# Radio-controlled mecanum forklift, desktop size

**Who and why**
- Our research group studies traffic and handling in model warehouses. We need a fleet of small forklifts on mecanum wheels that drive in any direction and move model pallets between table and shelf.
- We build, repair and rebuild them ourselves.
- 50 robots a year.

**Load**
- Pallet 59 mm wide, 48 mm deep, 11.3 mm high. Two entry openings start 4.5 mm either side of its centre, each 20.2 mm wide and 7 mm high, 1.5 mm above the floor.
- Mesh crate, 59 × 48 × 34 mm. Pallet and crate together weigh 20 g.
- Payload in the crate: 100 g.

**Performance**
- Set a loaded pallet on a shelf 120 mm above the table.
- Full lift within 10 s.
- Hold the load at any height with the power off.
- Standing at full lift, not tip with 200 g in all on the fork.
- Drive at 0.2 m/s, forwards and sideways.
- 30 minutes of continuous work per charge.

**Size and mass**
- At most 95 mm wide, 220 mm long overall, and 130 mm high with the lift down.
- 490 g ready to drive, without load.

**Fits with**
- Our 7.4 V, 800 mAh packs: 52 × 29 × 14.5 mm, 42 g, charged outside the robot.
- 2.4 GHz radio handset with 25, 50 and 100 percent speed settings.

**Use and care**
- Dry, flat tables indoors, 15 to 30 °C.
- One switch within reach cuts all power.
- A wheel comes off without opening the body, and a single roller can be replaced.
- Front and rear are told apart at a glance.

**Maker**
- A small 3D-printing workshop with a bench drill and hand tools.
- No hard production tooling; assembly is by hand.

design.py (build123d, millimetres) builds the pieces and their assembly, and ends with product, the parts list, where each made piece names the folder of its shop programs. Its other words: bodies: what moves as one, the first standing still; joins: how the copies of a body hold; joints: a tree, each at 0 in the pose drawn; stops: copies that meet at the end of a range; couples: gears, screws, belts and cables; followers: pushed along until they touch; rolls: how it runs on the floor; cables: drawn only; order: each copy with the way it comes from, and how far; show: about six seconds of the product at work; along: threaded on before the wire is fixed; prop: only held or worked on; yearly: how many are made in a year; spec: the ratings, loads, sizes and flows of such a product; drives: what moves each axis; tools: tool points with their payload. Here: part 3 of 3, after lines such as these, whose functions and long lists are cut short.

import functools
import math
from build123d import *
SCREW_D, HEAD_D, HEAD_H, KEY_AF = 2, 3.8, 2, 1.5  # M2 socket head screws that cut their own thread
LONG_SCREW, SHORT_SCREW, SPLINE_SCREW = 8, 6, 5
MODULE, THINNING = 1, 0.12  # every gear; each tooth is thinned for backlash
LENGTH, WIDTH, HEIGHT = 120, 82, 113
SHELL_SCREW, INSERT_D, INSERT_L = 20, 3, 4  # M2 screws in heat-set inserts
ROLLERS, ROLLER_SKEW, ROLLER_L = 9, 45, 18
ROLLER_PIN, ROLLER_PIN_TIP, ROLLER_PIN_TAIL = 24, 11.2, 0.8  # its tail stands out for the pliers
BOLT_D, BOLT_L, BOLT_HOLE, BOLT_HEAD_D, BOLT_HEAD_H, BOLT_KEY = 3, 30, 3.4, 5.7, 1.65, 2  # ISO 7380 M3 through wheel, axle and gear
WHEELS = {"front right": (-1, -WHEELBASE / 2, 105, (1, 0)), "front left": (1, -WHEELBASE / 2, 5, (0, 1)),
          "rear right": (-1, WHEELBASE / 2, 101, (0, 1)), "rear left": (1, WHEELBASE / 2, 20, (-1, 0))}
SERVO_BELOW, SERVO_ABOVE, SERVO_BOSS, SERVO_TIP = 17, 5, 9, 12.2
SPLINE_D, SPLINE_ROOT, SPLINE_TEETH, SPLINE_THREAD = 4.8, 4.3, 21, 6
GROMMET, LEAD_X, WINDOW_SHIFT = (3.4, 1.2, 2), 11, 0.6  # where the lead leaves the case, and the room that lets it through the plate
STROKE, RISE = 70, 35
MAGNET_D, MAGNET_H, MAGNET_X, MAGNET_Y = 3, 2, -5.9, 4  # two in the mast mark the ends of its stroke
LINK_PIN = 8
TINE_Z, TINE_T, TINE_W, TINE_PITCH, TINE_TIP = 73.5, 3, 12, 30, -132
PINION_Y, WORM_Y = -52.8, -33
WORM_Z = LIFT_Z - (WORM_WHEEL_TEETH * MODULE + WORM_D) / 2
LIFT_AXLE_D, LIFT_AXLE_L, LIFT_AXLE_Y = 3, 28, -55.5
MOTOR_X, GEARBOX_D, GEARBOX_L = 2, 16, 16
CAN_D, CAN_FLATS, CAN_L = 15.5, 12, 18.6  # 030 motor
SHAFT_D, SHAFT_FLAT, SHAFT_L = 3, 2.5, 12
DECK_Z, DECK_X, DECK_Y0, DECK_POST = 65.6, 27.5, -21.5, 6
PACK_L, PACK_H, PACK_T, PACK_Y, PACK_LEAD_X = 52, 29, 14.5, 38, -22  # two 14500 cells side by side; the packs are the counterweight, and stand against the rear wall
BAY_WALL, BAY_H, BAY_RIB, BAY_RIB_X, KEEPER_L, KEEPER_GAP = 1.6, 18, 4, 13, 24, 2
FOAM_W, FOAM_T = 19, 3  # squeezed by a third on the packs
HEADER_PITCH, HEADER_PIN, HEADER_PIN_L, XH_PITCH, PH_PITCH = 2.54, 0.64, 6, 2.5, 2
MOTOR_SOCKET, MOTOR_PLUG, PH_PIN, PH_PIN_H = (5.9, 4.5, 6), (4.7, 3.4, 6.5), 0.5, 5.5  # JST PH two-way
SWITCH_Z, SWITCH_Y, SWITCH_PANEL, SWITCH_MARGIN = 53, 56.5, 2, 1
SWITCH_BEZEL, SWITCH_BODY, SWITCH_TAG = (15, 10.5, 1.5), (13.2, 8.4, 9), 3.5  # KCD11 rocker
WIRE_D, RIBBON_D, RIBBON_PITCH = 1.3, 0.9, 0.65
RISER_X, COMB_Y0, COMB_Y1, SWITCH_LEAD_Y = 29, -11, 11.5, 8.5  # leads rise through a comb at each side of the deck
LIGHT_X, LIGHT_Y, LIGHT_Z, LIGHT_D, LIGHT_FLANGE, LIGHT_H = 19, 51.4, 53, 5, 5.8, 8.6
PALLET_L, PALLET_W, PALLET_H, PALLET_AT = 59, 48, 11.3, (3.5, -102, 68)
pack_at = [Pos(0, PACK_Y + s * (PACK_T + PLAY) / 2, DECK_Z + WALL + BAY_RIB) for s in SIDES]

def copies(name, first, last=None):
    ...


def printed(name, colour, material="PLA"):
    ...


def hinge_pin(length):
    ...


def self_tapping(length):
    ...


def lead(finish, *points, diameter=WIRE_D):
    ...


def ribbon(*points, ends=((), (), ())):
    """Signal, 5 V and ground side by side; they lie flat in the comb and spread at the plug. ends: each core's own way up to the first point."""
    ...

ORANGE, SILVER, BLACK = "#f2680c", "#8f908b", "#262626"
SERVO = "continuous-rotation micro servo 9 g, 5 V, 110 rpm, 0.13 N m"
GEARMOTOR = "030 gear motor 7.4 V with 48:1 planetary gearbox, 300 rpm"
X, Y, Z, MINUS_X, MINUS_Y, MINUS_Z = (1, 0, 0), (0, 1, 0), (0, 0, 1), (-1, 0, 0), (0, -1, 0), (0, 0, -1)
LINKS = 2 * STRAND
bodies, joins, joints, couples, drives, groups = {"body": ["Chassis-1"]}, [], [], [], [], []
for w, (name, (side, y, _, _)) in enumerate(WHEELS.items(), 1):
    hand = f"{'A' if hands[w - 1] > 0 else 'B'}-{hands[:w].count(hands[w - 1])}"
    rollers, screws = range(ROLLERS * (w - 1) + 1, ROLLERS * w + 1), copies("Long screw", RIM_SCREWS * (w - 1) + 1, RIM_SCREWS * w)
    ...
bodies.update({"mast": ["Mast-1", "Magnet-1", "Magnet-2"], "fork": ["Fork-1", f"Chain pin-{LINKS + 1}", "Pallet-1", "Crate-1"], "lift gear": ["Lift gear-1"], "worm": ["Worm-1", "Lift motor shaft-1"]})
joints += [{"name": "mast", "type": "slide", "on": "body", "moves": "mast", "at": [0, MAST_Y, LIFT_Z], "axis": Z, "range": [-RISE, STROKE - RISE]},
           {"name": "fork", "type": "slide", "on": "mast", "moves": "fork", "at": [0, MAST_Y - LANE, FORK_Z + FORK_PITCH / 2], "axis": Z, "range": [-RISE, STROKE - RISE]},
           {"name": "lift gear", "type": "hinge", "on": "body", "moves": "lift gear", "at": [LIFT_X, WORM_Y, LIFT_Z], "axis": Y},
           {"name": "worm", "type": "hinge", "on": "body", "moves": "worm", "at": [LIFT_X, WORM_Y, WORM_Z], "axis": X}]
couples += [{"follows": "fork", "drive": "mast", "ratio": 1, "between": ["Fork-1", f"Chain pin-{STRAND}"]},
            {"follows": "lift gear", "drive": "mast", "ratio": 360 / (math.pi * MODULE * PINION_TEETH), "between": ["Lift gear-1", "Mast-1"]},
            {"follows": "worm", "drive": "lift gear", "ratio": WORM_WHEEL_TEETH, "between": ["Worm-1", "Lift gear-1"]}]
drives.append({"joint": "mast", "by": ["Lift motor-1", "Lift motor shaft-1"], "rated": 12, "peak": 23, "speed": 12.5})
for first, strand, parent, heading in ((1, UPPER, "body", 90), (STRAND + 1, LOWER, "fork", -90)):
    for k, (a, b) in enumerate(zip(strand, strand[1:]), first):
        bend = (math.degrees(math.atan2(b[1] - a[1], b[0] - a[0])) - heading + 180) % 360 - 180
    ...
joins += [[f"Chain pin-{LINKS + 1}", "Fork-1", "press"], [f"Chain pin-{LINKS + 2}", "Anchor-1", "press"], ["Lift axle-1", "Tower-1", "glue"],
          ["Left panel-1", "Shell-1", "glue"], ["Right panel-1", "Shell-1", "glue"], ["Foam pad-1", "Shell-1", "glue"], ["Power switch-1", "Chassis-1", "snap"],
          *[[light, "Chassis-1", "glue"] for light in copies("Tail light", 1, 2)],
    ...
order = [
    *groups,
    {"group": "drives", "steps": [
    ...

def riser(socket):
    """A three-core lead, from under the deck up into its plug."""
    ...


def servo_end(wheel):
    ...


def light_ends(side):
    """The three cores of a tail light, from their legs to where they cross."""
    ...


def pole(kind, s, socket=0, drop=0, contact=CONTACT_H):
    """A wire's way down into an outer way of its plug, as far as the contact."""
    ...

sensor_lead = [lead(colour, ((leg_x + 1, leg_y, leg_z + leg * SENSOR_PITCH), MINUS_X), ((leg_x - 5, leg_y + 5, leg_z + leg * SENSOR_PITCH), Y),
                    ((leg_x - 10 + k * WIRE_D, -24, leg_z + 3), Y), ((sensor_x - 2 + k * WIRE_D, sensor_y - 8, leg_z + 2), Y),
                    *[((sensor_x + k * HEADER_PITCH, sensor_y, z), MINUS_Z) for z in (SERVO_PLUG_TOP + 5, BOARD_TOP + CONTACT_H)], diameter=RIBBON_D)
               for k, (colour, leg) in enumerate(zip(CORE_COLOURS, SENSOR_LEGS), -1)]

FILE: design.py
# Each lead takes its shortest way; the spare length of a stock lead lies folded over the board
cables = [
    *ribbon(servo_end("front right"), ((21, -7.5, 54), X), *riser(3)),
    *ribbon(servo_end("front left"), ((-LEAD_X, -25, 64.3), Y), ((-12, -14, 61), (0, 1, -0.4)), ((-21, -7.5, 58), MINUS_X), *riser(0)),
    *ribbon(servo_end("rear right"), ((LEAD_X, 25, 64.3), MINUS_Y), ((LEAD_X, 12, 59), (0, -1, -0.3)), ((21, -3, 57), X), *riser(4)),
    *ribbon(servo_end("rear left"), ((-21, 0, 54), (-1, -0.5, 0.3)), *riser(1)),
    *[core for s, socket in ((-1, 2), (1, 5)) for core in ribbon(
        ((s * LIGHT_X, 38, LIGHT_Z), MINUS_Y), ((s * DECK_X, 26, LIGHT_Z), MINUS_Y), ((s * RISER_X, 11, 55), MINUS_Y), *riser(socket), ends=light_ends(s))],
    *sensor_lead,
    *[wire for s, colour in ((1, "red plastic"), (-1, "black plastic")) for wire in (
        *[lead(colour, ((PACK_LEAD_X + s * XH_PITCH / 2, place.position.Y, place.position.Z + PACK_H), Z), ((-18 + 2 * k + s, place.position.Y - 7, 105.5 + 1.5 * k), MINUS_Y),
               *pole("Power", s, k, drop=13)) for k, place in enumerate(pack_at)],
        lead(colour, ((1.4, 44.8, SWITCH_Z + s * SWITCH_TAG), X), ((4.5, 43.5 + s, 57 + 3 * s), Z), ((6 + s, 37, 63), MINUS_Y), ((6 + s, 19, 63), MINUS_Y),
             ((18, SWITCH_LEAD_Y, 59 - s * WIRE_D / 2), X), *[((RISER_X + s * WIRE_D / 2, SWITCH_LEAD_Y, z), Z) for z in (DECK_Z - 1, 82)],
             ((22, SWITCH_LEAD_Y + s, 91), MINUS_X), *pole("Switch", s)),
        lead(colour, ((MOTOR_X - GEARBOX_L - CAN_L - 1.2, WORM_Y + s * CAN_FLATS / 4, WORM_Z), Z), ((-33, WORM_Y + s * CAN_FLATS / 4, 88), Z), ((-22, -24 + s, 97), (1, 0.8, 0)), *pole("Motor", s, contact=PH_PIN_H)))]]

WHEEL_JOINTS = [f"{name} wheel" for name in WHEELS]

product = {
    "name": "Mecanum forklift robot",
    "yearly": 50,
    "pieces": {
        **printed("Chassis", ORANGE), **printed("Shell", SILVER), **printed("Left panel", BLACK), **printed("Right panel", BLACK),
        **printed("Outer rim A", SILVER), **printed("Outer rim B", SILVER), **printed("Inner rim A", SILVER), **printed("Inner rim B", SILVER), **printed("Roller core", BLACK),
        **printed("Axle gear", SILVER), **printed("Servo gear", SILVER), **printed("Drive plate", ORANGE), **printed("Deck", ORANGE),
        **printed("Mast", BLACK), **printed("Fork", BLACK), **printed("Link", BLACK), **printed("Anchor", BLACK), **printed("Tensioner", BLACK),
        **printed("Lift gear", SILVER),
        **printed("Tower", BLACK, "PETG"), **printed("Gear cap", BLACK, "PETG"),  # these touch the warm motor
        # The load is two accessories that the owner prints, not parts of the robot
        "Pallet": {"bought": "model pallet 59 x 48", "material": "PLA", "finish": "#f0d410 plastic", "grams": 9, "prop": True},
        "Crate": {"bought": "model mesh crate 59 x 48 x 34", "material": "PLA", "finish": f"{SILVER} plastic", "grams": 11, "prop": True},
        "Roller tyre": {"folder": "roller_tyre", "material": "silicone", "finish": "black rubber"},
        "Receiver board": {"folder": "receiver_board", "material": "FR4", "finish": "green plastic"},
        "Servo": {"bought": SERVO, "material": "ABS", "finish": "#2a4fa8 plastic", "grams": 8.5},
        "Servo spline": {"bought": SERVO, "material": "acetal (POM)", "finish": "white plastic", "grams": 0.5,
                         "threads": [{"male": False, "d": SCREW_D, "pitch": 0.4, "from": [0, 0, SERVO_TIP], "to": [0, 0, SERVO_TIP - SPLINE_THREAD]}]},
        "Servo horn": {"bought": f"cross horn for a micro servo, {SPLINE_TEETH} teeth", "material": "PA6", "finish": "white plastic", "grams": 0.3},
        "Worm": {"bought": f"worm module {MODULE}, one start, right hand, 14 x 16, bore {SHAFT_D} with a flat", "material": "acetal (POM)", "finish": "white plastic", "grams": 2.3},
        "Lift sensor": {"bought": "linear Hall sensor SS49E, 5 V 0.03 W", "material": "PBT-GF30", "finish": "black plastic", "grams": 0.1},
        "Lift motor": {"bought": GEARMOTOR, "material": "steel", "finish": "zinc steel", "grams": 16},
        "Lift motor shaft": {"bought": GEARMOTOR, "material": "steel", "finish": "steel", "grams": 1},
        "Battery pack": {"bought": "lithium-ion pack 2 x 14500, 7.4 V 800 mAh, with protection circuit and thermistor", "material": "PVC", "finish": "#2f7fd0 plastic", "grams": 42},
        "Foam pad": {"bought": f"self-adhesive foam tape {FOAM_W} x {FOAM_T}, {KEEPER_L} long", "material": "foam", "finish": "black rubber", "grams": 0.1},
        "Controller": {"bought": "ESP32-C3 2.4 GHz controller module 21 x 18, 5 V 0.5 W", "material": "FR4", "finish": "black plastic", "grams": 3},
        "Controller socket": {"bought": "socket strip 1 x 7, 2.54 mm", "material": "PA6", "finish": "black plastic", "grams": 0.5},
        "Servo socket": {"bought": "polarised header 3-way, 2.54 mm, 3 A", "material": "PA6", "finish": "black plastic", "grams": 0.4},
        "Servo plug": {"bought": "keyed servo plug 3-way, 2.54 mm, 3 A", "material": "PA6", "finish": "black plastic", "grams": 0.4},
        "Power socket": {"bought": "JST XH header B2B-XH-A, 3 A", "material": "PA6", "finish": "white plastic", "grams": 0.3},
        "Power plug": {"bought": "JST XH plug XHP-2, 3 A", "material": "PA6", "finish": "white plastic", "grams": 0.3},
        "Switch socket": {"bought": "JST XH header B3B-XH-A, 3 A", "material": "PA6", "finish": "white plastic", "grams": 0.4},
        "Switch plug": {"bought": "JST XH plug XHP-3, 3 A", "material": "PA6", "finish": "white plastic", "grams": 0.3},
        "Motor socket": {"bought": "JST PH header B2B-PH-K-S, 2 A", "material": "PA6", "finish": "white plastic", "grams": 0.1},
        "Motor plug": {"bought": "JST PH plug PHR-2, 2 A", "material": "PA6", "finish": "white plastic", "grams": 0.1},
        "Contact pin": {"bought": "square header pin 0.64 mm, 3 A", "material": "brass C260", "finish": "brass", "grams": 0.03},
        "Fine contact pin": {"bought": "square header pin 0.5 mm, 2 A", "material": "brass C260", "finish": "brass", "grams": 0.01},
        "Power switch": {"bought": "snap-in rocker switch KCD11, 3 A", "material": "PA6", "finish": "black plastic", "grams": 2},
        "Tail light": {"bought": "addressable LED 5 mm WS2812D, 5 V 0.2 W", "material": "acrylic", "finish": "clear", "grams": 0.3},
        "Magnet": {"bought": f"MAGNET {MAGNET_D}x{MAGNET_H}"},
        "Roller pin": {**hinge_pin(ROLLER_PIN), "grams": 0.6}, "Chain pin": {**hinge_pin(LINK_PIN), "grams": 0.2},
        "Wheel bolt": {"bought": f"ISO7380 M{BOLT_D}x{BOLT_L}"}, "Wheel washer": {"bought": f"ISO7089 M{BOLT_D}"}, "Wheel nut": {"bought": f"ISO10511 M{BOLT_D}"},
        "Shell screw": {"bought": f"ISO4762 M{SCREW_D}x{SHELL_SCREW}"}, "Shell insert": {"bought": f"INSERT M{SCREW_D}x{INSERT_L}"},
        "Lift axle": {"bought": f"ISO2338 {LIFT_AXLE_D}x{LIFT_AXLE_L}"},
        "Washer": {"bought": "ISO7089 M2"},
        "Spline screw": {"bought": f"ISO4762 M2x{SPLINE_SCREW}"},
        "Long screw": self_tapping(LONG_SCREW), "Short screw": self_tapping(SHORT_SCREW)},
    "bodies": bodies, "joins": joins, "joints": joints, "couples": couples, "drives": drives,
    "stops": [{"joint": "mast", "at": -RISE, "between": ["Mast-1", "Chassis-1"]}, {"joint": "mast", "at": STROKE - RISE, "between": ["Mast-1", "Tower-1"]}],
    # It is the chain's tension, as set at the tensioner, that lays each link on the mast
    "followers": [{"joint": f"link {k}", "between": [f"Link-{k}", "Mast-1"], "toward": 1} for k in range(1, LINKS + 1)],
    "rolls": {"along": MINUS_Y, "wheels": [[joint, *copies("Roller tyre", ROLLERS * w + 1, ROLLERS * (w + 1))] for w, joint in enumerate(WHEEL_JOINTS)]},
    "tools": [{"on": "Fork-1", "at": [0, PALLET_AT[1], TINE_Z + TINE_T], "payload_kg": 0.1}],
    "cables": cables,
    "order": order,
    "show": [{"move": {"mast": -33, "roll": 80}, "seconds": 1.8}, {"move": {"mast": 33}, "seconds": 2.4}, {"move": {"roll": 0, "mast": 0}, "seconds": 1.6}],
    "spec": {"grams": 490, "size": [WIDTH, None, None], "volts": 7.4},
}
